An educational brand wants a pair of bottle-cap vibration robots for science lessons, made for it under contract. Pupils of 12 and up watch the two wander over a desk and work out why they move. One robot must show its whole drive and circuit, so that a pupil can trace the current with a finger. The other must do the same while looking like a plain cap, as the puzzle of the lesson. Both need a friendly face.

The bodies should pass for ordinary drinks caps, inside as well as outside, though they need not close a bottle. Each robot arrives with its cell in place and switched off. A pupil turns it on by hand. A teacher changes the cell without soldering, using the cells that schools already keep. No steering is wanted. Use is indoors, on smooth dry desks.

This is a cheap product, and cost decides between workable answers. The maker is a moulder of small plastic goods. Its moulds open straight, with no sliding or unscrewing cores. Assembly is by hand, with simple bench soldering.

| Item | Target or limit |
|---|---|
| Volume | 20,000 pairs a year |
| Each robot, on or off | within 50 x 50 mm, 20 mm high |
| Mass of the pair, with cells | 20 g at most |
| Supply | one CR2032 a robot: 19.7 to 20.0 mm across, 2.9 to 3.2 mm high |
| Drive rating | 3 V, 0.21 W a robot |
| Running time on a cell | 30 minutes |
| Access to the cells | only with a tool, as toy standards ask |
| Cap pattern | 28 mm drinks neck: 27.4 mm over its thread, pitch 3.18 mm, about 1.5 turns |

## Design

### What makes a cap walk

A cap stands on its open rim. A spinning off-centre weight presses the rim down for half of each turn and lifts it for the other half. The rim slips further one way than the other, so the cap creeps in curves. For a hop, the upward force must exceed the robot's weight: 7 g, or 0.07 N.

At 3 V, 0.21 W means 70 mA. A coreless motor, 4 mm across and 14 mm long, runs at 10,500 rpm on that. Its tungsten weight has 0.57 g at 0.7 mm offset:

- At 3 V: 0.00057 kg x 0.0007 m x (1,100 rad/s)² = 0.48 N.
- On a sagging cell, estimated at 8,000 rpm: 0.28 N, still three to four times a robot's weight.

Lifting the weight from rest takes 0.57 g x 9.81 x 0.7 mm = 0.004 mN m. The motor's stall torque is about 0.08 mN m, so no gearing is needed. The overhung weight loads the front bronze bush with about 0.66 N, or 0.63 MPa on its 0.7 x 1.5 mm bore.

### Choices that set the layout

| Question | Chosen | Rejected, and why |
|---|---|---|
| Motor type | cylinder, shaft level | Flat disc motor: lying flat, it pushes the cap sideways and can only rock it, not lift it. It also hides its weight. |
| White robot | motor and cell side by side on top | Motor on the cell: 11 + 1 + 3.2 + 0.7 + 4.2 = 20.1 mm, over the limit. |
| Green robot | cell under the ceiling, motor below it | Side by side: beside a 20 mm cell, the 27 mm opening leaves a chord of 17 mm for a motor 20 mm long with its shaft. |
| White switch | a clip that plugs onto the cell | Slide switch: one more bought part, and it hides the break in the circuit. |
| Green switch | slide switch, reached from below | A clip cannot be reached under a cover. |

### White: everything on show

The cap is 30 mm across and 11 mm high. Foam dots hold motor and cell. The cell overhangs the rim by nearly 6 mm, which gives the clip room to grip its edge and a thumb room to peel it off. The cell draws the centre of mass about 3.0 g x 9 mm / 7 g = 4 mm rearward, well inside the 15 mm rim.

About 0.13 N downward on the overhang would tip the robot (0.07 N x 11 mm / 5.8 mm). The clip is therefore pushed on level, while the other hand holds the cap. Its two spring contacts press with 4.3 N/mm x 0.25 mm = 1.1 N each. Pushing it on takes about 3 N over their 35 degree flanks.

The crests stand 0.3 mm out of the jaws and the cell's lid is 0.4 mm proud of its can. With the jaws riding on the lid, a crest cannot bridge the two. Off, the clip sits on two ribs on the cap's skirt, under the overhang. Two pegs grip the leads, so the loop to the clip never pulls on the motor. The clip is of clear plastic, as a black one would hide the 2.2 mm root of each contact.

### Green: a stack 11.8 mm high

From the top down: 1.2 mm of cap, 3.2 mm of cell, a 0.2 mm gap, a 1 mm chassis, 0.7 mm of compressed foam, and 4.2 mm of motor and bracket. That leaves 1.3 mm over the desk. The switch lever is the lowest hard part on the chassis, at 0.7 mm.

The cell lies loose between bosses and ribs. The plus contact pushes it against a rib on the far side, with 2.1 N for a 20.0 mm cell and 0.9 N for a 19.7 mm one. The minus contact holds it up with 1.2 N, or 0.5 N for the thinnest cell. Shaking and weight ask for 0.003 kg x (69 + 9.8) m/s² = 0.24 N.

Six stubs raise the rim by 0.2 mm. A tape of that thickness runs out between them, and lifts the chassis once its two screws are out. It ends under the rim, about 0.5 mm short of the cap's edge; 2 mm longer, about 1.4 mm of black would show beside the cap. With the robot upside down, a fingernail still finds its end.

### Threads without an unscrewing core

Both caps carry the 3.18 mm pitch for 1.5 turns. The thread must be pulled straight off the core, so it stands only about 0.6 mm high. The skirt stretches by (27.8 - 26.4) / 27.8 = 5 %, which warm polypropylene can take. The thread is left out behind the parking ribs, bosses and cell ribs, where the skirt is too stiff to stretch freely.

### Pieces and how they are made

At 20,000 pairs a year, simple moulds and dies are worth having for every own part.

| Piece | Material | Process | What it asks of the shape |
|---|---|---|---|
| White cap, green cap | PP | injection moulding | 1 degree draft on the skirt, shallow thread, outside grooves open upward |
| Cell clip, chassis | ABS, clear for the clip | injection moulding | 0.6 degree draft on the clip and the contacts' posts, sockets and windows along the pull |
| Contact (3), minus contact (1) | stainless spring steel 301 of at least 1,500 MPa, nickel finish | stamping | 0.15 mm strip, one shared root |
| Foam dot (3), eye pad (2) | adhesive foam | die cutting | plain discs, 1 mm thick |
| Pull tape | fabric | die cutting | one fold |
| Motors, cells, eyes, slide switch, screws | as supplied | bought | |

The eye pads lift the green robot's eyes over the raised ring on its top.

### Wiring and order of work

Each circuit is cell, contact, motor, contact, and in the green robot also the slide switch. There is no board or fuse. The cell's own resistance, 10 ohms or more, limits a short to 0.3 A.

1. Press two contacts into the clip and solder the white motor's leads to them.
2. Press the other two into the chassis, glue in the switch, add foam dot and motor, solder, then stick on the tape. No cell is present yet.
3. With the green cap upside down, drop in the cell and screw on the chassis. The screws are not quite opposite each other, so it fits one way only. Turn the cap over and add pads and eyes.
4. On the white cap, fit dot and motor, park the clip and press the leads between the pegs. Then add the second dot, the cell and the eyes.

For service, the white cell peels off its dot. The green one drops out once the chassis is lifted. Neither needs soldering. Whether the used white dot holds a new cell is not shown: unless trials prove it, a spare dot must go with each white robot.

### Check against the brief

| Target | Verdict |
|---|---|
| 50 x 50 mm | Met: white about 42 mm long with the clip on, green 32 mm |
| 20 mm high | Met: white 16.8 mm with the clip on, green 15.9 mm |
| 20 g a pair | Met: about 14 g, estimated |
| 3 V, 0.21 W | Met as the motor's rating, 3 V x 70 mA; on the sagging cell it gets about 2.3 V |
| Any CR2032 | To be tested: a 2.9 mm cell leaves the white clip only 0.1 mm x 4.3 N/mm = 0.4 N a contact; if the motor falters, the leaves must be stiffer |
| 30 minutes | To be tested: 220 mAh / 70 mA = 3.1 h on paper, but the cell is meant for about 3 mA and will sag; if it falls short, a motor that draws less is needed |
| Cell only with a tool | Green met, with two screws. **White missed**: its cell lies open |
| Cap pattern | Met for pitch and turns, and bores of 27.8 and 28.4 mm clear the neck's 27.4 mm; the thread is shallow and interrupted |
| Drive in view on one, hidden in the other | **White missed**: the leads pass out of sight under the cell. Green: met |
| Wandering on a desk | Force is sufficient; pace to be tested |
| Ordinary caps, inside and outside | White: inside met, with thread and sealing lip; outside **missed**, as the parking ribs show. Green: outside met; inside **missed**, as the chassis fills it. The buyer has to be asked whether both may stay |
| Delivered with cell, switched off | Met: the clip is parked on plastic ribs, the slide switch set to off |
| Friendly face | Met: two 10 mm wiggle eyes on each |
| Cost | Open: not costed; mouldings, bought parts and hand work must be priced before release |

The open cell is the price of a circuit that pupils can trace. The pair must be kept from small children, and cannot be sold as a toy as it stands. That price is too high: a clear cover must be screwed to the cap over the cell, with a slot that admits the clip but is too narrow for the cell. It costs a moulding and screws, and its place beside motor and eyes has to be worked out. Other weak spots:

- The white robot's weight spins unguarded, about 3.5 mm past the rim. It needs a guard, which is not in the model yet.
- The plus contact works at about 1,000 MPa, so the contacts' strip is ordered in a hard temper, with a tensile strength of 1,500 MPa or more.
- Whether the white cap's parking ribs hinder stripping will show at the mould's first shots. If they do, the thread's gap behind them must be widened.
- A finger loses the white circuit under the cell. The leads must go round the cell, and the pegs must move out from under it; how long the loop then gets has to be tried.

I have not yet drawn the cover, the weight's guard and the leads' new way into the model that follows. All three must be in before its release, as they alter the white cap's mould.

design.py (build123d, millimetres) builds the pieces and their assembly, and ends with product, the parts list, where each made piece names the folder of its shop programs. Its other words: bodies: what moves as one, the first standing still; joins: how the copies of a body hold; joints: a tree, each at 0 in the pose drawn; after: joints that move first; holds_by: the pair that keeps a setting, or hand, or load; loose: taken away before the rest moves; flexible: thin and springy; rolls: how it runs on the floor; cables: drawn only; order: each copy with the way it comes from, and how far; show: about six seconds of the product at work; comes_out: pulls right out; slack: loose by nature, but captive; along: threaded on before the wire is fixed; bends: pressed aside as the other moves; yearly: how many are made in a year; spec: the ratings, loads, sizes and flows of such a product; turn: leaves its place by turning; drives: what moves each axis. Part 1 of 2:

FILE: design.py
"""A pair of bottle-cap vibration robots: a white one with its drive on top, a green one with its drive inside."""
from math import cos, radians, sqrt, tan

from build123d import *


# Both caps
CAP_DRAFT = 1
BORE_DRAFT = 1
THREAD_PITCH = 3.18  # that of the 28 mm PCO 1810 drinks neck; nothing is screwed in
THREAD_TURNS = 1.5
THREAD_START = 2.4
THREAD_W, THREAD_GAP = 1.8, 4.5
THREAD_DEPTH = 0.7  # shallower than a bottle needs, to strip off the core
SEAL_D, SEAL_ROOT, SEAL_TIP, SEAL_FILLET = 22.6, 0.9, 0.6, 0.35  # lip that meets the neck's mouth

# White cap
WHITE_D, WHITE_H, WHITE_SHOULDER = 30, 11, 2.2
WHITE_BORE, WHITE_TOP, WHITE_SEAL = 27.8, 1.1, 1.2
WHITE_BAND = 2.4  # plain band under the ribs
WHITE_RIBS, WHITE_GROOVE = 108, (0.45, 0.18)  # groove: width, depth

# Green cap
GREEN_D, GREEN_H, GREEN_SHOULDER = 31.4, 11.6, 2.5
GREEN_BORE, GREEN_TOP, GREEN_SEAL = 28.4, 1.2, 0.3
PANEL_D, PANEL_DEPTH = 25.8, 0.2
RING_D, RING_W = 22.4, 0.8
FLUTES, FLUTE, FLUTE_FOOT = 22, (2.3, 0.4), 3.2  # flute: width, depth
FINE_GROOVE, FINE_FOOT, FINE_STEP = (0.35, 0.12), 1.2, 2.4  # three between two flutes, FINE_STEP degrees apart
RIM_BEAD, RIM_BEAD_H = 0.15, 0.6
STUBS, STUB_D, STUB_H = 6, 0.9, 0.2

# Wiggle eye
EYE_D, EYE_BACK_T = 10.2, 0.3
DOME_D, DOME_H, DOME_T = 9.6, 3, 0.3
DOME_CROWN_R, DOME_KNEE_R, DOME_DRAFT = 9, 1.6, 8
PUPIL_D, PUPIL_T = 6.3, 0.3

# Double-sided adhesive foam
DOT_D, DOT_T = 13, 1
MOTOR_BED = 0.3  # the can is pressed this far into its dot, so that it sticks on a face
EYE_PAD_D = 7  # under each eye of the green robot

# CR2032 cell (IEC 60086), positive can at z = 0
CELL_D, CELL_H, CELL_CAN_H = 20, 3.2, 2.8
CELL_LID_D, CELL_CRIMP_D, CELL_EDGE, CELL_LID_EDGE = 17.7, 18.8, 0.5, 0.25
CELL_SEAL_Z, CELL_LAP, CELL_FLANGE = 2.1, 0.3, 0.3  # the can laps over the gasket's foot, the gasket over the lid's
DIMPLE, DIMPLE_DEPTH, DIMPLE_PITCH, DIMPLE_FIELD = 0.2, 0.02, 0.9, 16  # texture of the negative face

# Coreless motor: the can's front face at z = 0, the shaft toward +z, +y away from the foam
CAN_D, CAN_L, CAN_EDGE = 4, 14, 0.3
STAKES, STAKE_W, STAKE_L = 4, 0.7, 0.2  # marks in the rear rim
CAN_WALL, CAN_NECK = 0.2, 0.7
SHAFT_OUT = 6
SHAFT_D, SHAFT_PLAY = 0.7, 0.04
TUBE_D, TUBE_BORE, TUBE_L = 1.5, 1.2, 10.6
NOSE, BUSH_FLANGE = 0.2, 0.3  # tube and bush stand out of the can
BUSH_L = 1.2
MAGNET_D, MAGNET_L = 2.6, 9
WINDING_D, WINDING_BORE, WINDING_L = 3.35, 2.8, 10.6
WASHER_T, END_FLOAT = 0.1, 0.05
HUB_T, HUB_STUB_D = 0.6, 1
COMMUTATOR_D, COMMUTATOR_L, SEGMENTS, SEGMENT_GAP = 1.2, 1.5, 3, 10  # gap in degrees
BRUSH_T, BRUSH_W, BRUSH_TIP, BRUSH_LIFT = 0.06, 0.7, 0.5, 0.8
END_CAP_OUT = 0.4
END_CAP_IN, POST_D, POST_H = 0.7, 0.9, 1.4
LEAD_D, LEAD_X = 0.55, 1
TERMINAL_D = 0.4
TUBE_END = NOSE - TUBE_L
HUB_Z = TUBE_END - BUSH_FLANGE - WASHER_T - END_FLOAT
SHAFT_END = END_CAP_IN - CAN_L
BRUSH_Z = SHAFT_END + BRUSH_LIFT
MOTOR_RPM = 10500  # at 3 V

# The motor's eccentric weight
WEIGHT_R, WEIGHT_L, WEIGHT_FAN, WEIGHT_BOSS_R, WEIGHT_EDGE = 2, 5.1, 120, 0.95, 0.12
CRIMP_SEAM = (0.5, 0.12)  # width, depth
WEIGHT_TURN = 10

# The motor's bracket, in the motor's coordinates
BRACKET_T, BRACKET_R, LEG_R = 0.2, 0.7, 0.2
BRACKET_W = CAN_D + 0.2  # between the walls
WALL_FRONT, RIGHT_WALL_REAR, LEFT_WALL_REAR = -1.35, -7.35, -4.5
REAR_TONGUE, FRONT_TONGUE_W, TONGUE_R = -9.7, 1, 0.3
TONGUE_BLEND, RELIEF_D = 0.5, 0.4  # at the root of the front tongue; notch at each wall's rear end
WELDS, WELD_DEPTH = ((-8.5, 0.7), (-2.2, 0.5)), 0.08  # spot weld marks: place, diameter
LEG_W, LEG_H, LEG_ROOT, LEG_TIP, LEG_TAPER = 1.4, 1.6, 2.7, 4.5, (0.5, 1)
LEGS = ((1, WALL_FRONT, 1, 1), (1, RIGHT_WALL_REAR, -1, -1), (-1, LEFT_WALL_REAR, -1, 1))  # side, wall's end, way out of the wall, way of the fold
BACK_W = BRACKET_W - 2 * BRACKET_R

# Spring contacts: the root is pressed into a moulded socket from x = 0 to ROOT_L, the leaf points to -x and the solder tag to +x
STRIP_T, STRIP_R = 0.15, 0.6
LEAF_W, LEAF_L, LEAF_DIP = 2.6, 4.6, 0.7  # length and height of the crest; 4.3 N a mm
FLANK, LIP_L = 35, 1.3  # slope of the crest's flanks in degrees, and length of the one that leads in
ELBOW, ARM_L, ARM_DIP = 0.9, 5, 1.1  # the minus contact's leaf is bent square; 2.5 N a mm
ROOT_W, ROOT_L, BARB_L, BARB_H = 3.6, 2.2, 0.7, 0.15
TAG_W, TAG_L, TAG_HOLE, TAG_END = 1.6, 1.7, 0.6, 0.6
WALL, DRAFT, LEAD_IN = 1, 0.6, 0.3  # of the small mouldings
GROOVE_W, WAY_W = ROOT_W + 0.1, LEAF_W + 0.3  # the barbs bite 0.1 a side; the leaf passes freely
SOCKET_W = GROOVE_W + 2 * WALL

# Cell clip, the white robot's switch: its mouth takes the edge of a CR2032 and ends at x = 0
MOUTH, JAW_L, JAW_LEAD_IN = CELL_H + 0.1, 3.6, 0.5
CLIP_REACH, CLIP_PRELOAD = 2, 0.25  # the crests lie this far in from the cell's edge, and press with 1.1 N
GUARD_L, GUARD_CORNER = 1.3, 1  # the side walls run on beside the tags
PINCH = 2 * LEAD_D - 0.1  # a gap that grips both leads
CLIP_ROOT = LEAF_L - CLIP_REACH
CLIP_LEAF = CELL_H / 2 - CLIP_PRELOAD + LEAF_DIP
CLIP_H = 2 * (CLIP_LEAF + STRIP_T + WALL)

# Slide switch of the green robot
SWITCH_L, SWITCH_W, SWITCH_H, SWITCH_BASE_H, SWITCH_FRAME_T = 8.5, 3.7, 3.5, 0.8, 0.2
LEVER_L, LEVER_W, LEVER_H, LEVER_IN, LEVER_TRAVEL = 2, 1.5, 2, 1, 2
PIN_W, PIN_T, PIN_L, PIN_PITCH = 0.6, 0.4, 3.2, 2.5

# Chassis of the green robot, which is also the cell's cover: its upper face at z = 0, +x toward the pull tape
CHASSIS_D, PLATE_T, CELL_GAP = 26.6, 1, 0.2  # passes the cap's thread
PLUS_HEADING, PLUS_PRELOAD, PLUS_BELOW = 229, 0.5, 1.3  # about 2 N on the can's side, this far under the ceiling
MINUS_HEADING, MINUS_AT, MINUS_PRELOAD = 121, 10.2, 0.5  # 1.2 N on the cell's lid
SWITCH_HEADING, SWITCH_AT = 175, 9.1
SEAT_H, SEAT_END, SEAT_KERB, SEAT_PLAY = 2.4, 2.6, (5, 1), 0.1  # walls round the switch; the kerb lies above its pins
LUG_AT, LUG_H = 12.6, 3  # takes the pull tape
SCREW_HEADINGS, SCREW_AT, SCREW_HOLE = (90, 262), 11.7, 1.9  # not quite opposite, so the chassis fits one way only
SCREW_D, SCREW_L, SCREW_POINT, SCREW_TIP_D = 1.7, 5, 1.4, 0.3
HEAD_D, HEAD_H, HEAD_R, RECESS = 3.2, 1.4, 0.6, (1.8, 0.4, 0.9)
BAY_D = CELL_D + 0.3  # for a CR2032 (IEC 60086), between the cap's two bosses and two ribs
STOP_HEADING = PLUS_HEADING - 180  # a third rib holds any cell from 19.7 to 20 across against the plus contact
BOSS_D, PILOT_D, PILOT_L, RIB_T = 3.5, 1.35, 4.5, 0.7

TAPE_W, TAPE_T, TAPE_R = 7, 0.2, 0.3
TAB_TAIL = ((13.2, -TAPE_W / 2), (15.2, -1.7), (13.2, TAPE_W / 2))  # the pointed end under the rim

# White robot, about its cap's axis
MOTOR_AT, MOTOR_HEADING = (-11.4, -5.5), -110
MOTOR_DOT_AT, CELL_DOT_AT, CELL_AT = (-7.6, 0.6), (5, 5.5), (6, 9)
WHITE_EYES = ((-2.2, -9.6), (7.6, -6.2))
WHITE_PUPILS = ((0.5, -1), (-0.7, -1))
PARK_HEADING, PARK_H, PARK_W, PARK_RIB, CLIP_PULL = 70, 6.6, 3.1, 0.8, 6.5  # two ribs under the cell's overhang hold the clip while it is off
PEG_HEADING, PEG_AT, PEG_D, PEG_H = 85, 12.9, 1, 0.9  # two pegs under the cell grip the leads

# Green robot, about its cap's axis
GREEN_AT = (36.5, -3.5)
GREEN_EYES_AT, GREEN_EYES_APART, GREEN_EYES_TURN = (-1, 2.1), 10.3, 8
GREEN_PUPILS = ((-1.1, -0.4), (0.1, -1.2))
TAB_HEADING = -100
UNDER_DOT_AT, UNDER_MOTOR_Y = (4.8, -1.5), 5  # on the chassis; the dot ends level with the can's nose, clear of the weight

# The leads' ways: a point and the direction there
WHITE_RED = (((-4.8, 11.9, 15.3), (0.4, 0.9, 0.2)), ((-3.4, 14.5, 12.7), (-0.2, -0.2, -1)), ((-4.2, 12.7, 11.3), (-0.3, -1, 0.1)), ((-4.8, 9.3, 11.4), (0, -1, 0)),
             ((-3.1, 7.6, 11.3), (1, 0, 0)), ((-1.4, 9.8, 11.3), (0, 1, 0)))
WHITE_BLUE = (((-6.1, 11.4, 14.2), (0.4, 1, -0.1)), ((-3.8, 13.1, 12.9), (0.4, 0, -1)), ((-2.2, 13.2, 11.3), (1, 0.1, 0)))
RED_SLACK = (((7, 12.9, 10.6), (1, 0, -0.2)), ((13.9, 14.4, 8.2), (-0.2, 1, -0.3)))  # a loop under the cell lets the clip reach it
BLUE_SLACK = (((6.8, 13.6, 10.6), (1, 0, -0.2)), ((13.2, 14.7, 8.6), (-0.3, 1, -0.1)))
GREEN_RED = (((3.1, -11.9, -3.9), (-1, 0, 0)), ((-0.2, -8.4, -4.4), (-0.4, 1, -0.2)), ((-3.4, -5.4, -5.4), (-1, 0, -0.2)))
GREEN_BLUE = (((2.2, -11.1, -3.7), (-1, 0, 0)), ((0.3, -7.6, -3.4), (-0.2, 1, 0.1)), ((-1.6, -1.6, -2.9), (-0.4, 1, 0)))
GREEN_LINK = (((-2.7, 4.3, -4.6), (0, 1, -0.6)),)

DECK = WHITE_H + DOT_T
GREEN_DECK = STUB_H + GREEN_H - PANEL_DEPTH
CEILING = STUB_H + GREEN_H - GREEN_TOP
CHASSIS_Z = CEILING - CELL_H - CELL_GAP
BAY_ROOT = GREEN_BORE / 2 + 0.1
PLUS_AT, PLUS_Z = CELL_D / 2 - PLUS_PRELOAD + LEAF_DIP, CELL_GAP + CELL_H - PLUS_BELOW - LEAF_L
MINUS_Z = CELL_GAP + MINUS_PRELOAD - ARM_DIP - STRIP_T / 2 - ELBOW
PLUS_SEAT = Rot(0, 0, PLUS_HEADING) * Pos(PLUS_AT, 0, PLUS_Z)
MINUS_SEAT = Rot(0, 0, MINUS_HEADING) * Pos(MINUS_AT, 0, MINUS_Z) * Rot(0, 0, 180)
SWITCH_SEAT = Rot(0, 0, SWITCH_HEADING) * Pos(SWITCH_AT, 0, -PLATE_T)
SCREW_SEATS = [Rot(0, 0, heading) * Pos(SCREW_AT, 0, 0) for heading in SCREW_HEADINGS]
RIB_HEADINGS = tuple(2 * PLUS_HEADING - heading for heading in SCREW_HEADINGS)
STANDING = (Align.CENTER, Align.CENTER, Align.MIN)
HANGING = (Align.CENTER, Align.CENTER, Align.MAX)
OUTWARD = (Align.MIN, Align.CENTER)
OVER = Rot(180, 0, 0)


def cap_section(d, h, shoulder, bore, top, seal):
    """Half section of a plain cap: drafted skirt, rounded shoulder and sealing lip."""
    ceiling = h - top
    with BuildSketch(Plane.XZ) as section:
        Polygon((0, ceiling), (bore / 2 - ceiling * tan(radians(BORE_DRAFT)), ceiling), (bore / 2, 0), (d / 2, 0),
                (d / 2 - h * tan(radians(CAP_DRAFT)), h), (0, h), align=None)
        fillet(section.vertices().group_by(Axis.Y)[-1].sort_by(Axis.X)[-1], shoulder)
        fillet(section.vertices().filter_by_position(Axis.Y, ceiling - 0.01, ceiling + 0.01).filter_by_position(Axis.X, 1, bore / 2), shoulder - top)
        with Locations((SEAL_D / 2, ceiling)):
            Polygon((-SEAL_ROOT / 2, 0), (-SEAL_TIP / 2, -seal), (SEAL_TIP / 2, -seal), (SEAL_ROOT / 2, 0), align=None)
        fillet([section.vertices().sort_by_distance(((SEAL_D + side * SEAL_ROOT) / 2, ceiling))[0] for side in (-1, 1)], SEAL_FILLET)
    return section.sketch


def cap_thread(bore, gaps):
    """Right-hand thread: a round bead whose back is sunk into the skirt. It is left out where a boss or rib stiffens the skirt, so that it strips off the core."""
    back, crest = bore / 2 + 0.1, bore / 2 - THREAD_DEPTH
    with BuildPart() as thread:
        with BuildLine() as path:
            Helix(THREAD_PITCH, THREAD_PITCH * THREAD_TURNS, crest, center=(0, 0, THREAD_START))
        with BuildSketch(Plane.XZ):
            with BuildLine():
                bead = ThreePointArc((back, THREAD_START - THREAD_W / 2), (crest, THREAD_START), (back, THREAD_START + THREAD_W / 2))
                Line(bead @ 1, bead @ 0)
            make_face()
        sweep(path=path.line, is_frenet=True)
        for heading in gaps:
            with Locations(Rot(0, 0, heading) * Pos(bore / 2, 0)):
                Box(THREAD_GAP, THREAD_GAP, GREEN_H, align=STANDING, mode=Mode.SUBTRACT)
    return thread.part


def groove(d, size, foot, h):
    """A round-bottomed groove that follows the skirt's draft, from its foot out through the shoulder."""
    width, depth = size
    radius, slope = (width ** 2 / 4 + depth ** 2) / (2 * depth), tan(radians(CAP_DRAFT))
    with BuildPart() as cutter:
        with Locations((d / 2 - foot * slope + radius - depth, 0, foot)):
            Cone(radius, radius + h * slope, h, align=STANDING)
    return cutter.part


def parking_ribs():
    """Two ribs on the white cap's skirt, together nearly as thick as the cell."""
    root, tip = (WHITE_D + WHITE_BORE) / 4, WHITE_D / 2 + JAW_L
    with BuildPart() as ribs:
        with BuildSketch() as plan:
            with Locations((root, 0)):
                Rectangle(tip - root, PARK_W + PARK_H * tan(radians(DRAFT)), align=OUTWARD)
            chamfer(plan.vertices().group_by(Axis.X)[-1], LEAD_IN)
            Rectangle(2 * WHITE_D, PARK_W - 2 * PARK_RIB - PARK_H * tan(radians(DRAFT)), mode=Mode.SUBTRACT)
        extrude(amount=PARK_H, dir=(0, 0, 1), taper=DRAFT)
    return ribs.part


def make_white_cap():
    section = cap_section(WHITE_D, WHITE_H, WHITE_SHOULDER, WHITE_BORE, WHITE_TOP, WHITE_SEAL)
    thread, knurl = cap_thread(WHITE_BORE, [PARK_HEADING]), groove(WHITE_D, WHITE_GROOVE, WHITE_BAND, WHITE_H)
    ribs = parking_ribs()
    with BuildPart() as cap:
        revolve(section, Axis.Z)
        add(thread)
        with PolarLocations(0, WHITE_RIBS, 180 / WHITE_RIBS):
            add(knurl, mode=Mode.SUBTRACT)
        add(ribs, rotation=(0, 0, PARK_HEADING))
        with BuildSketch(Plane.XY.offset(WHITE_H - WHITE_TOP)):  # pegs for the leads
            with Locations(Rot(0, 0, PEG_HEADING) * Pos(PEG_AT, 0)):
                with GridLocations(PINCH + PEG_D, 0, 2, 1):
                    Circle(PEG_D / 2)
        extrude(amount=WHITE_TOP + PEG_H)
    return cap.part


def boss_outline(d):
    """Round about a screw, and straight from there out into the cap's skirt."""
    with BuildSketch() as outline:
        Circle(d / 2)
        Rectangle(BAY_ROOT - SCREW_AT, d, align=OUTWARD)
    return outline.sketch


def cell_bay():
    """Two screw bosses and three ribs under the green cap's ceiling, which is z = 0. The cell lies between them, and the chassis on them."""
    depth, outline = CELL_H + CELL_GAP, boss_outline(BOSS_D)
    with BuildPart() as bay:
        with BuildSketch(*[Plane(seat * OVER) for seat in SCREW_SEATS]):
            add(outline)
        extrude(amount=depth + PLATE_T, taper=DRAFT)
        for headings, d in ((RIB_HEADINGS, BAY_D), ([STOP_HEADING], CELL_D)):
            tip, mouth = (d - LEAD_IN) / 2, d / 2 + CELL_H * tan(radians(DRAFT))
            with BuildSketch():
                with Locations([Rot(0, 0, heading) * Pos(tip, 0) for heading in headings]):
                    Rectangle(BAY_ROOT - tip, RIB_T + 2 * depth * tan(radians(DRAFT)), align=OUTWARD)
            extrude(amount=-depth, taper=DRAFT)
            with BuildSketch(Plane.XZ):
                Polygon((0, 0), (0, -depth - PLATE_T), (mouth + LEAD_IN, -depth - PLATE_T), (mouth, -CELL_CAN_H), (d / 2, 0), align=None)
            revolve(axis=Axis.Z, mode=Mode.SUBTRACT)
    return bay.part


def make_green_cap():
    section = cap_section(GREEN_D, GREEN_H, GREEN_SHOULDER, GREEN_BORE, GREEN_TOP, GREEN_SEAL)
    thread, bay = cap_thread(GREEN_BORE, [TAB_HEADING + heading for heading in (*SCREW_HEADINGS, *RIB_HEADINGS, STOP_HEADING)]), cell_bay()
    flute, fine = groove(GREEN_D, FLUTE, FLUTE_FOOT, GREEN_H), groove(GREEN_D, FINE_GROOVE, FINE_FOOT, GREEN_H)
    with BuildPart() as cap:
        revolve(section, Axis.Z)
        add(thread)
        with BuildSketch(Plane.XZ):  # bead round the rim
            with Locations((GREEN_D / 2, 0)):
                Polygon((-RIM_BEAD, 0), (RIM_BEAD, 0), (RIM_BEAD * 0.8, RIM_BEAD_H - RIM_BEAD), (-RIM_BEAD, RIM_BEAD_H + RIM_BEAD), align=None)
        revolve(axis=Axis.Z)
        with Locations(Pos(0, 0, GREEN_H - GREEN_TOP) * Rot(0, 0, TAB_HEADING)):
            add(bay)
        with Locations([Pos(0, 0, CHASSIS_Z - PLATE_T - STUB_H) * Rot(0, 0, TAB_HEADING) * seat * OVER for seat in SCREW_SEATS]):
            CounterSinkHole(PILOT_D / 2, SCREW_D / 2, PILOT_L, 60)
        with BuildSketch(Plane.XY.offset(GREEN_H)):  # sunk panel with a raised ring
            Circle(PANEL_D / 2)
            Circle(RING_D / 2, mode=Mode.SUBTRACT)
            Circle(RING_D / 2 - RING_W)
        extrude(amount=-PANEL_DEPTH, mode=Mode.SUBTRACT)
        with PolarLocations(0, FLUTES, -90):
            add(flute, mode=Mode.SUBTRACT)
        for step in (-FINE_STEP, 0, FINE_STEP):
            with PolarLocations(0, FLUTES, -90 + 180 / FLUTES + step):
                add(fine, mode=Mode.SUBTRACT)
        with PolarLocations((GREEN_D + GREEN_BORE) / 4, STUBS, TAB_HEADING + 180 / STUBS):
            Cone(STUB_D / 2 - STUB_H / 2, STUB_D / 2, STUB_H, align=HANGING)
    return cap.part


def disc(d, t, bore=0):
    with BuildPart() as plate:
        with BuildSketch():
            Circle(d / 2)
            if bore:
                Circle(bore / 2, mode=Mode.SUBTRACT)
        extrude(amount=t)
    return plate.part


def make_eye_back():
    return disc(EYE_D, EYE_BACK_T)


def make_pupil():
    return disc(PUPIL_D, PUPIL_T)


def blister_section(inset):
    """Half section of the eye's blister, inset from its outer face: a leaning wall, a knee and a spherical crown."""
    foot = DOME_D / 2 - inset
    with BuildSketch(Plane.XZ) as section:
        Polygon((0, 0), (foot, 0), (foot - DOME_H * tan(radians(DOME_DRAFT)), DOME_H), (0, DOME_H), align=None)
        with Locations((0, DOME_H - DOME_CROWN_R)):
            Circle(DOME_CROWN_R - inset, mode=Mode.INTERSECT)
        fillet(section.vertices().sort_by(Axis.X)[-2], DOME_KNEE_R - inset)
    return section.sketch


def make_eye_dome():
    outside, inside = blister_section(0), blister_section(DOME_T)
    with BuildPart() as dome:
        Cylinder(EYE_D / 2, DOME_T, align=STANDING)  # sealing flange
        revolve(outside, Axis.Z)
        revolve(inside, Axis.Z, mode=Mode.SUBTRACT)
    return dome.part


def make_foam_dot():
    return disc(DOT_D, DOT_T)


def make_eye_pad():
    return disc(EYE_PAD_D, DOT_T)


def weight_section():
    """A fan about a boss, heavy toward -y."""
    corner = Vector(0, -WEIGHT_R).rotate(Axis.Z, WEIGHT_FAN / 2)
    with BuildSketch() as section:
        with BuildLine():
            ThreePointArc((-corner.X, corner.Y), (0, -WEIGHT_R), corner)
            boss = CenterArc((0, 0), WEIGHT_BOSS_R, 0, 180, mode=Mode.PRIVATE)
            flank = PointArcTangentLine(corner, boss, Side.RIGHT)
            mirror(flank, Plane.YZ)
            ThreePointArc(flank @ 1, (0, WEIGHT_BOSS_R), (-(flank @ 1).X, (flank @ 1).Y))
        make_face()
        fillet([v for v in section.vertices() if abs(v.Y - corner.Y) < 0.01], 2 * WEIGHT_EDGE)
    return section.sketch


def make_weight():
    """As crimped: the shaft is laid in a groove in the boss, and the groove's two lips are closed over it."""
    width, depth = CRIMP_SEAM
    section = weight_section()
    with BuildPart() as weight:
        extrude(section, amount=WEIGHT_L, dir=(0, 0, 1))
        Hole(SHAFT_D / 2)
        chamfer(weight.faces().filter_by(Plane.XY).edges(), WEIGHT_EDGE)
        with Locations((0, WEIGHT_BOSS_R - depth + width / 2)):
            Cylinder(width / 2, WEIGHT_L, align=STANDING, mode=Mode.SUBTRACT)  # seam where the lips meet
    return weight.part


def channel_section(width, height, radius):
    """A U of the bracket's strip, its underside on y = 0, open toward +y."""
    with BuildSketch() as section:
        with Locations((0, height)):
            RectangleRounded(width, 2 * height, radius + BRACKET_T)
            RectangleRounded(width - 2 * BRACKET_T, 2 * (height - BRACKET_T), radius, mode=Mode.SUBTRACT)
            Rectangle(width, height, align=(Align.CENTER, Align.MIN), mode=Mode.SUBTRACT)
    return section.sketch


def bracket_leg(side, end, out, fold):
    """A wall's end is bent outward as one cheek, then folded under and up again as a channel with a tapered tip."""
    floor, bend = BRACKET_T - CAN_D / 2, LEG_R + BRACKET_T
    knee = BRACKET_W / 2 + bend
    cheek = end + out * (LEG_R + BRACKET_T / 2)
    middle = cheek + fold * (LEG_W - BRACKET_T) / 2
    section = channel_section(LEG_W, LEG_H, LEG_R)
    with BuildPart() as leg:
        with BuildSketch(Plane((side * LEG_ROOT, floor, middle), (0, 0, -1), (1, 0, 0))):
            add(section)
        extrude(amount=side * (LEG_TIP - LEG_ROOT))
        with BuildSketch(Plane.XY.offset(middle)):
            with Locations((side * LEG_TIP, floor + LEG_H)):
                Polygon((0, 0), (-side * LEG_TAPER[0], 0), (0, -LEG_TAPER[1]), align=None)
        extrude(amount=LEG_W, both=True, mode=Mode.SUBTRACT)
        with BuildSketch(Plane.XZ.offset(-floor - bend)):
            with Locations((side * knee, end)):
                Circle(bend)
                Circle(LEG_R, mode=Mode.SUBTRACT)
            with Locations((side * (knee - bend / 2), end + out * bend / 2)):
                Rectangle(bend, bend, mode=Mode.INTERSECT)
            with Locations((side * (knee + LEG_ROOT) / 2, cheek)):
                Rectangle(LEG_ROOT - knee, BRACKET_T)
        extrude(amount=bend - LEG_H)
    return leg.part


def make_bracket():
    top = CAN_D / 2 + BRACKET_T
    section = channel_section(BRACKET_W + 2 * BRACKET_T, CAN_D + BRACKET_T, BRACKET_R)
    legs = [bracket_leg(*leg) for leg in LEGS]
    with BuildPart() as bracket:
        with BuildSketch(Plane((0, top, RIGHT_WALL_REAR), (-1, 0, 0), (0, 0, 1))):
            add(section)
        extrude(amount=WALL_FRONT - RIGHT_WALL_REAR)
        with Locations((-BACK_W / 2, 0, LEFT_WALL_REAR)):  # the left wall is the shorter
            Box(CAN_D, 2 * CAN_D, CAN_L, align=(Align.MAX, Align.CENTER, Align.MAX), mode=Mode.SUBTRACT)
        with BuildSketch(Plane.XZ.offset(-top)) as back:  # tongues
            with Locations((0, (REAR_TONGUE + WALL_FRONT) / 2)):
                Rectangle(BACK_W, WALL_FRONT - REAR_TONGUE)
            with Locations((0, WALL_FRONT)):
                Rectangle(FRONT_TONGUE_W, -2 * WALL_FRONT)
            corners = back.vertices().group_by(Axis.Y)
            fillet(corners[0], TONGUE_R)
            fillet(corners[1].sort_by(Axis.X)[1:3], TONGUE_BLEND)
        extrude(amount=BRACKET_T)
        with BuildSketch(Plane.XZ.offset(-top)):  # bend reliefs
            with Locations((BACK_W / 2, RIGHT_WALL_REAR - RELIEF_D / 3), (-BACK_W / 2, LEFT_WALL_REAR - RELIEF_D / 3)):
                Circle(RELIEF_D / 2)
        extrude(amount=2 * BRACKET_T, mode=Mode.SUBTRACT)
        with BuildSketch(Plane.XZ.offset(-top)):  # spot weld marks
            for z, d in WELDS:
                with Locations((0, z)):
                    Circle(d / 2)
        extrude(amount=WELD_DEPTH, mode=Mode.SUBTRACT)
        add(legs)
    return bracket.part


def make_pull_tape():
    """Lifts the chassis out of the green cap. Only its upper end is sticky, and lies on the chassis' lug; the tail lies under the rim."""
    outer, top, tail = LUG_AT + TAPE_T, CHASSIS_Z - PLATE_T, TAB_TAIL[1][0]
    with BuildPart() as tape:
        with BuildSketch(Plane.XZ) as section:
            Polygon((LUG_AT, top), (LUG_AT, 0), (tail, 0), (tail, TAPE_T), (outer, TAPE_T), (outer, top), align=None)
            for corner, radius in (((outer, TAPE_T), TAPE_R), ((LUG_AT, 0), TAPE_R + TAPE_T)):
                fillet(section.vertices().sort_by_distance(corner)[0], radius)
        extrude(amount=TAPE_W / 2, both=True)
        with BuildSketch():
            Polygon((0, -TAPE_W / 2), *TAB_TAIL, (0, TAPE_W / 2), align=None)
        extrude(amount=GREEN_H, mode=Mode.INTERSECT)
    return tape.part


def crest(length, dip):
    """Corners of a leaf's middle line, as (along, across) from where it starts: knee, crest and the lip's end."""
    flank = radians(FLANK)
    drop = dip + (STRIP_R + STRIP_T / 2) * (1 / cos(flank) - 1)
    lip = Vector(LIP_L, 0).rotate(Axis.Z, -FLANK)
    return [(length - drop / tan(flank), 0), (length, drop), (length + lip.X, drop + lip.Y)]


LEAF_LINE = [(-along, STRIP_T / 2 - across) for along, across in [(0, 0), *crest(LEAF_L, LEAF_DIP)]]
MINUS_LINE = [(0, STRIP_T / 2)] + [(-ELBOW - across, STRIP_T / 2 + along) for along, across in [(0, 0), *crest(ARM_L, ARM_DIP)]]
MINUS_TAG_L = TAG_L + WALL


def root_outline(tag):
    """One side of a contact's root, with its barb, and of its solder tag."""
    edge, middle = ROOT_W / 2, ROOT_L / 2
    return [(0, edge), (middle - BARB_L / 2, edge), (middle, edge + BARB_H), (middle + BARB_L / 2, edge), (ROOT_L, edge), (ROOT_L, TAG_W / 2), (ROOT_L + tag, TAG_W / 2)]


def spring_contact(line, tag):
    """Drawn unloaded: the crest stands into what it presses on by its preload."""
    side = root_outline(tag)
    with BuildPart() as contact:
        with BuildSketch(Plane.XZ):
            with BuildLine():
                FilletPolyline(*line, radius=STRIP_R + STRIP_T / 2)
            trace(line_width=STRIP_T)
        extrude(amount=LEAF_W / 2, both=True)
        with BuildSketch():
            Polygon(*[(x, -y) for x, y in side], *side[::-1], align=None)
            with Locations((ROOT_L + tag - TAG_END, 0)):
                Circle(TAG_HOLE / 2, mode=Mode.SUBTRACT)
        extrude(amount=STRIP_T)
    return contact.part


def make_contact():
    return spring_contact(LEAF_LINE, TAG_L)


def make_minus_contact():
    return spring_contact(MINUS_LINE, MINUS_TAG_L)


def make_cell_clip():
    """Pushed over the cell's edge either way up, it connects both poles. Its jaws ride on the lid before the crests come,
    and these stand out of the jaws by less than the lid's step, so that neither can bridge lid and can."""
    parting, rear = Plane.YZ.offset(CLIP_ROOT), CLIP_ROOT + ROOT_L
    with BuildPart() as clip:
        for length in (-CLIP_ROOT - JAW_L, ROOT_L + GUARD_L):
            with BuildSketch(parting):
                RectangleRounded(SOCKET_W, CLIP_H, LEAD_IN)
            extrude(amount=length, taper=DRAFT)
        with BuildSketch(Plane.XZ):  # mouth, notches that grip the leads, and corners off the guards
            jaw = MOUTH / 2 + JAW_L * tan(radians(DRAFT))
            side = [(0, MOUTH / 2), (JAW_LEAD_IN - JAW_L, jaw), (-JAW_L, jaw + JAW_LEAD_IN)]
            Polygon(*side, *[(x, -z) for x, z in side[::-1]], align=None)
            with Locations((rear + GUARD_L, 0)):
                Rectangle(2 * PINCH, PINCH)
                with GridLocations(0, CLIP_H, 1, 2):
                    RegularPolygon(GUARD_CORNER, 4)
        extrude(amount=SOCKET_W, both=True, mode=Mode.SUBTRACT)
        with BuildSketch(parting):  # room for the leaves
            Rectangle(WAY_W, 2 * CLIP_H)
        extrude(amount=-CLIP_ROOT - JAW_L, taper=-DRAFT, mode=Mode.SUBTRACT)
        with BuildSketch(parting):  # sockets
            Rectangle(WAY_W, 2 * CLIP_LEAF)
            with GridLocations(0, 2 * CLIP_LEAF + STRIP_T, 1, 2):
                Rectangle(GROOVE_W, STRIP_T)
        extrude(amount=ROOT_L, mode=Mode.SUBTRACT)
        with BuildSketch(Plane.YZ.offset(rear)):  # room for the tags
            Rectangle(GROOVE_W, 2 * CLIP_H)
        extrude(amount=GUARD_L, mode=Mode.SUBTRACT)
    return clip.part


def socket_section():
    """The way of a contact through its post on the chassis, and the groove for its root."""
    with BuildSketch() as section:
        with Locations((STRIP_T, 0)):
            Rectangle(STRIP_T + WALL + LEAD_IN, WAY_W, align=(Align.MAX, Align.CENTER))
        Rectangle(STRIP_T, GROOVE_W, align=OUTWARD)
    return section.sketch


def chassis_windows():
    """What is open toward the cell: a window for each leaf, and the minus contact's socket, which that contact enters from there."""
    section = socket_section()
    with BuildPart() as windows:
        for seat, length in ((PLUS_SEAT, STRIP_T + WALL), (MINUS_SEAT, ARM_L + LIP_L)):
            with BuildSketch(Plane(seat)):
                with Locations((-WALL - LEAD_IN, 0)):
                    Rectangle(length + WALL + 2 * LEAD_IN, GROOVE_W + 0.1, align=OUTWARD)
            extrude(amount=-seat.position.Z)
        with BuildSketch(Plane(MINUS_SEAT)):
            add(section)
        extrude(amount=-ROOT_L)
    return windows.part


def make_chassis():
    """Covers the green robot's cell, and carries motor, switch, both contacts and all leads."""
    under = Plane.XY.offset(-PLATE_T)
    notch, ear = boss_outline(BOSS_D + 0.1), boss_outline(BOSS_D + 2 * WALL - 0.2)
    section, windows = socket_section(), chassis_windows()
    with BuildPart() as chassis:
        Cylinder(CHASSIS_D / 2, PLATE_T, align=HANGING)
        chamfer(chassis.edges().group_by(Axis.Z)[-1], LEAD_IN)
        with BuildSketch(*map(Plane, SCREW_SEATS)):  # notches, which the cap's bosses enter
            add(notch)
        extrude(amount=-PLATE_T, mode=Mode.SUBTRACT)
        with BuildSketch(under):  # ears, which lie on the cap's bosses
            with Locations(SCREW_SEATS):
                add(ear)
                Circle(SCREW_HOLE / 2, mode=Mode.SUBTRACT)
            Circle(CHASSIS_D / 2, mode=Mode.INTERSECT)
        extrude(amount=-PLATE_T)
        for seat, length in ((PLUS_SEAT, ROOT_L), (MINUS_SEAT, ROOT_L + WALL)):  # posts for the contacts
            depth = -PLATE_T - seat.position.Z + length
            with BuildSketch(Plane(seat).offset(-length)):
                with Locations((-WALL, 0)):
                    Rectangle(STRIP_T + 2 * WALL, SOCKET_W, align=OUTWARD)
            extrude(amount=depth, taper=-DRAFT)
        add(windows, mode=Mode.SUBTRACT)
        with BuildSketch(Plane(PLUS_SEAT)):
            add(section)
        extrude(amount=-ROOT_L, mode=Mode.SUBTRACT)
        with BuildSketch(Plane(MINUS_SEAT).offset(-ROOT_L)):  # the minus contact's tag comes through
            with Locations((STRIP_T, 0)):
                Rectangle(STRIP_T + WALL + LEAD_IN, WAY_W, align=(Align.MAX, Align.CENTER))
        extrude(amount=-WALL, mode=Mode.SUBTRACT)
        wide, long = SWITCH_W + SEAT_PLAY, SWITCH_L + SEAT_PLAY
        with BuildSketch(Plane(SWITCH_SEAT)):  # seat for the switch
            with Locations((wide / 2 + WALL, 0)):
                Rectangle(SEAT_END + WALL, long + 2 * WALL, align=(Align.MAX, Align.CENTER))
            Rectangle(wide, long, mode=Mode.SUBTRACT)
        extrude(amount=-SEAT_H)
        with BuildSketch(Plane(SWITCH_SEAT)):
            with Locations((-wide / 2 - WALL, 0)):
                Rectangle(WALL, SEAT_KERB[0], align=OUTWARD)
        extrude(amount=-SEAT_KERB[1])
        with BuildSketch(under):  # lug for the pull tape
            with Locations((LUG_AT - WALL, 0)):
                Rectangle(WALL, TAPE_W, align=OUTWARD)
        extrude(amount=-LUG_H)
    return chassis.part


def make_switch_body():
    """The base on z = 0, the lever's slot along x, the pins toward +y."""
    with BuildPart() as body:
        Box(SWITCH_L - 2 * SWITCH_FRAME_T, SWITCH_W - 2 * SWITCH_FRAME_T, SWITCH_BASE_H, align=STANDING)
        with Locations((0, 0, SWITCH_H)):
            Box(SWITCH_L, SWITCH_W, SWITCH_H - SWITCH_BASE_H, align=HANGING)
            Box(LEVER_L + LEVER_TRAVEL, LEVER_W + 0.1, LEVER_IN, align=HANGING, mode=Mode.SUBTRACT)
        with Locations((0, (SWITCH_W + PIN_L) / 2, SWITCH_H / 2)):
            with GridLocations(PIN_PITCH, 0, 3, 1):
                Box(PIN_W, PIN_L, PIN_T)
    return body.part


def make_switch_lever():
    """Drawn off; toward +x it joins the middle pin to the pin on that side."""
    with BuildPart() as lever:
        with Locations((-LEVER_TRAVEL / 2, 0, SWITCH_H - LEVER_IN)):
            Box(LEVER_L, LEVER_W, LEVER_IN + LEVER_H, align=STANDING)
    return lever.part


def make_screw():
    long, wide, deep = RECESS
    with BuildPart() as screw:
        Cylinder(HEAD_D / 2, HEAD_H, align=STANDING)
        fillet(screw.edges().group_by(Axis.Z)[-1], HEAD_R)
        Cylinder(SCREW_D / 2, SCREW_L - SCREW_POINT, align=HANGING)
        with Locations((0, 0, -SCREW_L)):
            Cone(SCREW_TIP_D / 2, SCREW_D / 2, SCREW_POINT, align=STANDING)
        with BuildSketch(Plane.XY.offset(HEAD_H)):
            Rectangle(long, wide)
            Rectangle(wide, long)
        extrude(amount=-deep, mode=Mode.SUBTRACT)
    return screw.part


def make_cell_can():
    """The positive can with its filling; its rim is crimped over the gasket."""
    with BuildPart() as can:
        Cylinder(CELL_D / 2, CELL_CAN_H, align=STANDING)
        fillet(can.edges().filter_by(GeomType.CIRCLE), CELL_EDGE)
        with Locations((0, 0, CELL_SEAL_Z)):
            Cylinder(CELL_CRIMP_D / 2, CELL_H, align=STANDING, mode=Mode.SUBTRACT)
            Cylinder(CELL_CRIMP_D / 2 + CELL_LAP, CELL_FLANGE, align=STANDING, mode=Mode.SUBTRACT)
    return can.part


def make_cell_gasket():
    with BuildPart() as gasket:
        Cylinder(CELL_CRIMP_D / 2, CELL_CAN_H - CELL_SEAL_Z, align=STANDING)
        Cylinder(CELL_CRIMP_D / 2 + CELL_LAP, CELL_FLANGE, align=STANDING)
        Cylinder(CELL_LID_D / 2 + CELL_LAP, CELL_FLANGE, align=STANDING, mode=Mode.SUBTRACT)
        Hole(CELL_LID_D / 2)
    return gasket.part


def make_cell_lid():
    with BuildPart() as lid:
        with Locations((0, 0, CELL_SEAL_Z)):
            Cylinder(CELL_LID_D / 2, CELL_H - CELL_SEAL_Z, align=STANDING)
            Cylinder(CELL_LID_D / 2 + CELL_LAP, CELL_FLANGE, align=STANDING)
        fillet(lid.edges().group_by(Axis.Z)[-1], CELL_LID_EDGE)
        rows = round(DIMPLE_FIELD / DIMPLE_PITCH)
        field = [at for at in GridLocations(DIMPLE_PITCH, DIMPLE_PITCH, rows, rows).local_locations if at.position.length < DIMPLE_FIELD / 2]
        with BuildSketch(Plane.XY.offset(CELL_H)):
            with Locations(field):
                Rectangle(DIMPLE, DIMPLE)
        extrude(amount=-DIMPLE_DEPTH, mode=Mode.SUBTRACT)
    return lid.part


def make_motor_can():
    with BuildPart() as can:
        Cylinder(CAN_D / 2, CAN_L, align=HANGING)
        fillet(can.edges().group_by(Axis.Z)[-1], CAN_EDGE)
        with Locations((0, 0, -CAN_WALL)):
            Cylinder(CAN_D / 2 - CAN_WALL, CAN_L, align=HANGING, mode=Mode.SUBTRACT)
        Cylinder(TUBE_D / 2 + CAN_WALL, CAN_NECK, align=HANGING)  # drawn neck that holds the tube
        Hole(TUBE_D / 2)
        with Locations((0, 0, -CAN_L)):
            with PolarLocations(CAN_D / 2, STAKES):
                Box(CAN_WALL, STAKE_W, STAKE_L, align=STANDING, mode=Mode.SUBTRACT)
    return can.part


def make_motor_tube():
    return disc(TUBE_D, TUBE_L, TUBE_BORE)


def make_motor_magnet():
    return disc(MAGNET_D, MAGNET_L, TUBE_D)


def make_motor_bush():
    with BuildPart() as bush:
        Cylinder(TUBE_BORE / 2, BUSH_L, align=HANGING)
        Cylinder(TUBE_D / 2, BUSH_FLANGE, align=STANDING)
        chamfer(bush.edges().group_by(Axis.Z)[-1], BUSH_FLANGE / 2)
        Hole((SHAFT_D + SHAFT_PLAY) / 2)
    return bush.part


def make_motor_end_cap():
    with BuildPart() as cap:
        with Locations((0, 0, -CAN_L)):
            Cylinder(CAN_D / 2 - CAN_WALL / 2, END_CAP_OUT, align=HANGING)
            Cylinder(CAN_D / 2 - CAN_WALL, END_CAP_IN, align=STANDING)
        fillet(cap.edges().group_by(Axis.Z)[0], END_CAP_OUT / 2)
        with BuildSketch(Plane.XY.offset(SHAFT_END)):  # a post for each brush
            with PolarLocations(0, 2):
                with Locations((LEAD_X + POST_D / 4, 0)):
                    Circle(POST_D / 2)
        extrude(amount=POST_H)
        add([Rotation(0, 0, turn) * make_motor_brush() for turn in (0, 180)], mode=Mode.SUBTRACT)
    return cap.part


def make_motor_brush():
    """A terminal pin through the end cap, with a spring leaf that lies on the commutator."""
    leaf = COMMUTATOR_D / 2
    with BuildPart() as brush:
        with BuildSketch(Plane.XY.offset(BRUSH_Z - BRUSH_W / 2)):
            with Locations((-BRUSH_TIP, leaf)):
                Rectangle(BRUSH_TIP + LEAD_X + BRUSH_T / 2, BRUSH_T, align=Align.MIN)
            with Locations((LEAD_X, 0)):
                Rectangle(BRUSH_T, leaf, align=(Align.CENTER, Align.MIN))
        extrude(amount=BRUSH_W)
        with Locations((LEAD_X, 0, -CAN_L - END_CAP_OUT)):
            Cylinder(TERMINAL_D / 2, BRUSH_Z + BRUSH_W / 2 + CAN_L + END_CAP_OUT, align=STANDING)
    return brush.part


def make_motor_shaft():
    with BuildPart() as shaft:
        with Locations((0, 0, SHAFT_END)):
            Cylinder(SHAFT_D / 2, SHAFT_OUT - SHAFT_END, align=STANDING)
        chamfer(shaft.edges().filter_by(GeomType.CIRCLE), 0.1)
    return shaft.part


def make_motor_washer():
    return disc(TUBE_D, WASHER_T, SHAFT_D)


def make_motor_hub():
    with BuildPart() as hub:
        Cylinder(WINDING_BORE / 2, HUB_T, align=HANGING)
        Cylinder(HUB_STUB_D / 2, HUB_T + COMMUTATOR_L, align=HANGING)
        Hole(SHAFT_D / 2)
    return hub.part


def make_motor_winding():
    return disc(WINDING_D, WINDING_L, WINDING_BORE)


def make_motor_commutator():
    """Three bars, each with its riser out to the winding."""
    bar = (COMMUTATOR_D - HUB_STUB_D) / 2
    with BuildPart() as commutator:
        with BuildSketch(*[Plane.XZ.rotated((0, 0, k * 360 / SEGMENTS)) for k in range(SEGMENTS)]):
            with Locations((HUB_STUB_D / 2, 0)):
                Rectangle(bar, COMMUTATOR_L, align=(Align.MIN, Align.MAX))
                Rectangle((WINDING_D - HUB_STUB_D) / 2, bar, align=(Align.MIN, Align.MAX))
        revolve(axis=Axis.Z, revolution_arc=360 / SEGMENTS - SEGMENT_GAP)
    return commutator.part


# Where the units stand
GREEN = Pos(*GREEN_AT)
UNDER = GREEN * Rot(0, 0, TAB_HEADING)
CHASSIS = UNDER * Pos(0, 0, CHASSIS_Z)
MOTORS = (Pos(*MOTOR_AT, DECK - MOTOR_BED + CAN_D / 2) * Rot(0, 0, MOTOR_HEADING + 90) * Rot(90, 0, 0),
          CHASSIS * Pos(UNDER_DOT_AT[0], UNDER_MOTOR_Y, -PLATE_T - DOT_T + MOTOR_BED - CAN_D / 2) * Rot(-90, 0, 0))
WEIGHTS = [motor * Pos(0, 0, SHAFT_OUT - WEIGHT_L) * Rot(0, 0, turn) for motor, turn in zip(MOTORS, (WEIGHT_TURN, 180))]
CELLS = (Pos(*CELL_AT, DECK), UNDER * Rot(0, 0, PLUS_HEADING) * Pos(0, 0, CEILING) * OVER)
DOTS = (Pos(*MOTOR_DOT_AT, WHITE_H), Pos(*CELL_DOT_AT, WHITE_H), CHASSIS * Pos(*UNDER_DOT_AT, -PLATE_T - DOT_T))
EYE_PADS = [GREEN * Pos(*GREEN_EYES_AT, GREEN_DECK) * Rot(0, 0, GREEN_EYES_TURN) * Pos(side * GREEN_EYES_APART / 2, 0, 0) for side in (-1, 1)]
EYES = [Pos(*at, WHITE_H) for at in WHITE_EYES] + [pad * Pos(0, 0, DOT_T) for pad in EYE_PADS]
SWITCH = CHASSIS * SWITCH_SEAT * Rot(0, 0, -90) * OVER
SCREWS = [CHASSIS * seat * Pos(0, 0, -2 * PLATE_T) * OVER for seat in SCREW_SEATS]
MINUS = CHASSIS * MINUS_SEAT * Rot(0, 90, 0)

# The clip is drawn off, on its ribs. Pulled off them and swung a quarter turn, it stands before the cell's edge.
PARK = Rot(0, 0, PARK_HEADING)
CLIP_OFF = Vector(WHITE_D / 2 + JAW_L, 0, PARK_H / 2)
CLIP_ON = Vector(*CELL_AT, DECK + CELL_H / 2).rotate(Axis.Z, -PARK_HEADING) + Vector(sqrt(CELL_D ** 2 - WAY_W ** 2) / 2, 0, 0)
CLIP_SWING = (CLIP_OFF + CLIP_ON + Vector(1, 0, 0).cross(CLIP_ON - CLIP_OFF)) / 2
CLIP = PARK * Pos(CLIP_OFF) * Rot(-90, 0, 0)
CONTACTS = [CLIP * Rot(turn, 0, 0) * Pos(CLIP_ROOT, 0, CLIP_LEAF) for turn in (0, 180)] + [CHASSIS * PLUS_SEAT * Rot(0, 90, 0)]


def point(frame, *at):
    return [round(v, 3) for v in (frame * Pos(*at)).position]


def way(frame, *along):
    return [round(v, 4) for v in ((frame * Pos(*along)).position - frame.position).normalized()]

if __name__ == "__main__":
    foam_dot, eye_pad, contact, screw = make_foam_dot(), make_eye_pad(), make_contact(), make_screw()
    eye_back, pupil, eye_dome = make_eye_back(), make_pupil(), make_eye_dome()
    bracket, weight = make_bracket(), make_weight()
    cell_can, gasket, lid = make_cell_can(), make_cell_gasket(), make_cell_lid()
    can, tube, magnet, bush = make_motor_can(), make_motor_tube(), make_motor_magnet(), make_motor_bush()
    end_cap, brush, shaft, washer = make_motor_end_cap(), make_motor_brush(), make_motor_shaft(), make_motor_washer()
    hub, winding, commutator = make_motor_hub(), make_motor_winding(), make_motor_commutator()
    assembly = Compound(children=[
        Location() * make_white_cap(),  # White cap-1
        GREEN * Pos(0, 0, STUB_H) * make_green_cap(),  # Green cap-1
        *[place * foam_dot for place in DOTS],  # Foam dot
        *[place * eye_pad for place in EYE_PADS],  # Eye pad
        *[place * eye_back for place in EYES],  # Eye back
        *[place * Pos(*at, EYE_BACK_T) * pupil for place, at in zip(EYES, WHITE_PUPILS + GREEN_PUPILS)],  # Pupil
        *[place * Pos(0, 0, EYE_BACK_T) * eye_dome for place in EYES],  # Eye dome
        *[place * bracket for place in MOTORS],  # Bracket
        *[place * weight for place in WEIGHTS],  # Weight
        CLIP * make_cell_clip(),  # Cell clip-1
        CHASSIS * make_chassis(),  # Chassis-1
        *[place * contact for place in CONTACTS],  # Contact
        MINUS * make_minus_contact(),  # Minus contact-1
        SWITCH * make_switch_body(),  # Switch body-1
        SWITCH * make_switch_lever(),  # Switch lever-1
        *[place * screw for place in SCREWS],  # Screw
        UNDER * make_pull_tape(),  # Pull tape-1
        *[place * cell_can for place in CELLS],  # Cell can
        *[place * Pos(0, 0, CELL_SEAL_Z) * gasket for place in CELLS],  # Cell gasket
        *[place * lid for place in CELLS],  # Cell lid
        *[place * can for place in MOTORS],  # Motor can
        *[place * Pos(0, 0, TUBE_END) * tube for place in MOTORS],  # Motor tube
        *[place * Pos(0, 0, TUBE_END) * magnet for place in MOTORS],  # Motor magnet
        *[place * end * bush for place in MOTORS for end in (Pos(0, 0, NOSE), Pos(0, 0, TUBE_END) * OVER)],  # Motor bush
        *[place * end_cap for place in MOTORS],  # Motor end cap
        *[place * Rot(0, 0, turn) * brush for place in MOTORS for turn in (0, 180)],  # Motor brush
        *[place * shaft for place in MOTORS],  # Motor shaft
        *[place * Pos(0, 0, HUB_Z) * washer for place in MOTORS],  # Motor washer
        *[place * Pos(0, 0, HUB_Z) * hub for place in MOTORS],  # Motor hub
        *[place * Pos(0, 0, HUB_Z - HUB_T) * winding for place in MOTORS],  # Motor winding
        *[place * Pos(0, 0, HUB_Z - HUB_T) * commutator for place in MOTORS],  # Motor commutator
    ])

MOTOR = f"coreless vibration motor 4 x 14, 3 V, 70 mA, {MOTOR_RPM} rpm, with bracket, tungsten weight and leads"
EYE = "wiggle eye 10 mm, self-adhesive"
SLIDE_SWITCH = "slide switch SPDT, 8.5 x 3.7, 2 mm travel, lever 2, right angle, 0.5 A"
CELL = "coin cell CR2032, lithium manganese dioxide, 3 V, 220 mAh"


def copies(piece, *numbers):
    return [f"{piece}-{n}" for n in numbers]


def stator(n):
    return [f"Motor {part}-{n}" for part in ("can", "tube", "magnet", "end cap")] + copies("Motor bush", 2 * n - 1, 2 * n) + copies("Motor brush", 2 * n - 1, 2 * n) + [f"Bracket-{n}"]


def rotor(n):
    return [f"Motor {part}-{n}" for part in ("shaft", "washer", "hub", "winding", "commutator")] + [f"Weight-{n}"]


def cell(n):
    return [f"Cell {part}-{n}" for part in ("can", "gasket", "lid")]


def eye(n):
    return [f"Eye back-{n}", f"Eye dome-{n}"]


def lead(colour, *stations):
    return {"d": LEAD_D, "finish": colour, "through": [[body, point(frame, *at), way(frame, *along)] for body, frame, at, along in stations]}


def at_brush(body, n, side):
    return body, MOTORS[n - 1], (side * LEAD_X, 0, -CAN_L - END_CAP_OUT), (0, 0, -1)


def by(body, frame, stations):
    return [(body, frame, *station) for station in stations]


def at_tag(body, place, tag, side):
    """Into the hole of a contact's tag, from the crest's side (1) or the other (-1)."""
    return body, place, (ROOT_L + tag - TAG_END, 0, STRIP_T * (1 - side) / 2), (0, 0, side)


def at_pin(x, along):
    return "green robot", SWITCH, (x, SWITCH_W / 2 + PIN_L, SWITCH_H / 2), (0, along, 0)


def white_lead(colour, side, way_there, slack):
    """From a brush between the cap's pegs, round the loop and through the clip's notch to a tag."""
    return lead(colour, at_brush("white robot", 1, side), *by("white robot", Location(), way_there),
                ("white robot", Rot(0, 0, PEG_HEADING), (PEG_AT - side * PINCH / 4, 0, WHITE_H + LEAD_D / 2), (0, -1, 0)), *by("white robot", Location(), slack),
                ("white clip", CLIP, (CLIP_ROOT + ROOT_L + GUARD_L - PINCH + LEAD_D / 2, -SOCKET_W / 2, -side * PINCH / 4), (0, 1, 0)),
                at_tag("white clip", CONTACTS[side > 0], TAG_L, 1))


def wiggles(beat, *eyes):
    return {f"wiggle {n}": 40 * (n + 1) * (-1) ** (n + beat) for n in eyes}


def both_run(beat):
    return {"white motor": SPIN * beat, "green motor": SPIN * beat, "roll": CREEP * beat, "white run.slide": CREEP * beat, "white run.turn": YAW * beat, **wiggles(beat, 1, 2, 3, 4)}


BEAT, BEATS = 0.5, 10
CREEP, YAW = 3.5, 20
SPIN = 650
SWITCH_ON = ({"white switch.slide": CLIP_PULL}, {"white switch.turn": 90}, {"white switch.slide": round(CLIP_ON.X - CLIP_OFF.X, 2), "green switch": LEVER_TRAVEL})
RED, BLUE = "#c8202c plastic", "#14306e plastic"
UP, DOWN = [0, 0, 1], [0, 0, -1]

product = {
    "name": "Bottle-cap vibration robots, a pair",
    "yearly": 20000,
    "pieces": {
        "White cap": {"folder": "white_cap", "material": "PP", "finish": "#cfcfe2 plastic"},
        "Green cap": {"folder": "green_cap", "material": "PP", "finish": "#04603f plastic"},
        "Foam dot": {"folder": "foam_dot", "material": "foam", "finish": "white foam"},
        "Eye pad": {"folder": "eye_pad", "material": "foam", "finish": "white foam"},
        "Cell clip": {"folder": "cell_clip", "material": "ABS", "finish": "clear"},
        "Chassis": {"folder": "chassis", "material": "ABS", "finish": "black plastic"},
        "Contact": {"folder": "contact", "material": "stainless spring steel 301", "finish": "nickel", "flexible": True},
        "Minus contact": {"folder": "minus_contact", "material": "stainless spring steel 301", "finish": "nickel", "flexible": True},
        "Pull tape": {"folder": "pull_tape", "material": "fabric", "finish": "black fabric"},
        "Screw": {"bought": f"TAPPING {SCREW_D}x{SCREW_L}"},
        "Switch body": {"bought": SLIDE_SWITCH, "material": "zinc steel", "finish": "zinc steel", "grams": 0.24},
        "Switch lever": {"bought": SLIDE_SWITCH, "material": "pom", "finish": "black plastic", "grams": 0.04},
        "Eye back": {"bought": EYE, "material": "PET", "finish": "white plastic", "grams": 0.034},
        "Pupil": {"bought": EYE, "material": "PET", "finish": "black plastic", "grams": 0.013},
        "Eye dome": {"bought": EYE, "material": "PET", "finish": "clear", "grams": 0.05},
        "Bracket": {"bought": MOTOR, "material": "stainless steel", "finish": "polished stainless steel", "grams": 0.14},
        "Weight": {"bought": MOTOR, "material": "tungsten alloy", "finish": "stainless steel", "grams": 0.57},
        # A cell's chemistry is not drawn: its mass is in can and lid
        "Cell can": {"bought": CELL, "material": "stainless steel can with filling", "finish": "stainless steel", "grams": 2.3},
        "Cell gasket": {"bought": CELL, "material": "PP", "finish": "black plastic", "grams": 0.02},
        "Cell lid": {"bought": CELL, "material": "stainless steel", "finish": "stainless steel", "grams": 0.7},
        "Motor can": {"bought": MOTOR, "material": "steel, nickel plated", "finish": "nickel", "grams": 0.28},
        "Motor tube": {"bought": MOTOR, "material": "stainless steel", "finish": "stainless steel", "grams": 0.05},
        "Motor magnet": {"bought": MOTOR, "material": "neodymium magnet", "finish": "nickel", "grams": 0.24},
        "Motor bush": {"bought": MOTOR, "material": "sintered bronze", "finish": "brass", "grams": 0.01},
        "Motor end cap": {"bought": MOTOR, "material": "PBT", "finish": "white plastic", "grams": 0.02},
        "Motor brush": {"bought": MOTOR, "material": "phosphor bronze", "finish": "gold", "grams": 0.003},
        "Motor shaft": {"bought": MOTOR, "material": "stainless steel", "finish": "steel", "grams": 0.06},
        "Motor washer": {"bought": MOTOR, "material": "PTFE", "finish": "white plastic", "grams": 0.001},
        "Motor hub": {"bought": MOTOR, "material": "PBT", "finish": "white plastic", "grams": 0.006},
        "Motor winding": {"bought": MOTOR, "material": "copper", "finish": "copper", "grams": 0.17},
        "Motor commutator": {"bought": MOTOR, "material": "silver alloy", "finish": "silver", "grams": 0.01},
    },
    "bodies": {
        "green robot": ["Green cap-1", "Chassis-1", *copies("Screw", 1, 2), "Contact-3", "Minus contact-1", "Switch body-1", "Pull tape-1", "Foam dot-3",
                        *copies("Eye pad", 1, 2), *eye(3), *eye(4), *cell(2), *stator(2)],
        "green rotor": rotor(2),
        "green lever": ["Switch lever-1"],
        "white robot": ["White cap-1", *copies("Foam dot", 1, 2), *eye(1), *eye(2), *cell(1), *stator(1)],
        "white rotor": rotor(1),
        "white clip": ["Cell clip-1", *copies("Contact", 1, 2)],
        **{f"pupil {n}": [f"Pupil-{n}"] for n in (1, 2, 3, 4)},
    },
    # glue is a drop of adhesive under the switch; elsewhere it is the pressure-sensitive adhesive of foam, tape and eyes
    # The white robot's spent cell is peeled off its dot by the overhang; no lead or contact is disturbed. The green one's drops out once the chassis is unscrewed.
    "joins": [
        ["Foam dot-1", "White cap-1", "glue"], ["Foam dot-2", "White cap-1", "glue"], ["Cell can-1", "Foam dot-2", "glue"],
        ["Bracket-1", "Foam dot-1", "glue"], ["Motor can-1", "Foam dot-1", "glue"],
        ["Foam dot-3", "Chassis-1", "glue"], ["Bracket-2", "Foam dot-3", "glue"], ["Motor can-2", "Foam dot-3", "glue"],
        ["Switch body-1", "Chassis-1", "glue"], ["Pull tape-1", "Chassis-1", "glue"],
        ["Contact-1", "Cell clip-1", "press"], ["Contact-2", "Cell clip-1", "press"], ["Contact-3", "Chassis-1", "press"], ["Minus contact-1", "Chassis-1", "press"],
        *[[f"Eye back-{n}", "White cap-1", "glue"] for n in (1, 2)],
        *[[f"Eye pad-{n}", other, "glue"] for n in (1, 2) for other in ("Green cap-1", f"Eye back-{n + 2}")],
    ],
    "joints": [
        # Nothing links the two robots: each slides any way and turns without end
        {"name": "white run", "type": "turn-slide", "on": "green robot", "moves": "white robot", "at": [0, 0, 0], "axis": [-1, 0, 0], "about": UP,
         "range": {"slide": [0, 100], "turn": [-360, 360]}, "after": {"white run.slide": 10}, "loose": True},
        {"name": "white motor", "type": "hinge", "on": "white robot", "moves": "white rotor", "at": point(MOTORS[0], 0, 0, 0), "axis": way(MOTORS[0], 0, 0, 1)},
        {"name": "green motor", "type": "hinge", "on": "green robot", "moves": "green rotor", "at": point(MOTORS[1], 0, 0, 0), "axis": way(MOTORS[1], 0, 0, 1)},
        # A pupil has no pivot: it is a free disc shut in under its dome
        *[{"name": f"wiggle {n}", "type": "hinge", "on": "white robot" if n < 3 else "green robot", "moves": f"pupil {n}", "at": point(place, 0, 0, EYE_BACK_T), "axis": UP, "slack": True}
          for n, place in enumerate(EYES, 1)],
        {"name": "white switch", "type": "turn-slide", "on": "white robot", "moves": "white clip", "at": point(PARK, *CLIP_SWING), "axis": way(PARK, 1, 0, 0),
         "range": {"slide": [0, CLIP_PULL], "turn": [0, 90]}, "after": {"white switch.slide": CLIP_PULL}, "comes_out": True, "holds_by": ["Contact-1", "White cap-1"]},
        # Worked from below with a fingertip; the switch's own detent keeps it
        {"name": "green switch", "type": "slide", "on": "green robot", "moves": "green lever", "at": point(SWITCH, 0, 0, SWITCH_H), "axis": way(SWITCH, 1, 0, 0),
         "range": [0, LEVER_TRAVEL], "holds_by": ["Switch lever-1", "Switch body-1"]},
    ],
    "bends": [["Contact-1", "Cell lid-1"], ["Contact-2", "Cell can-1"]],
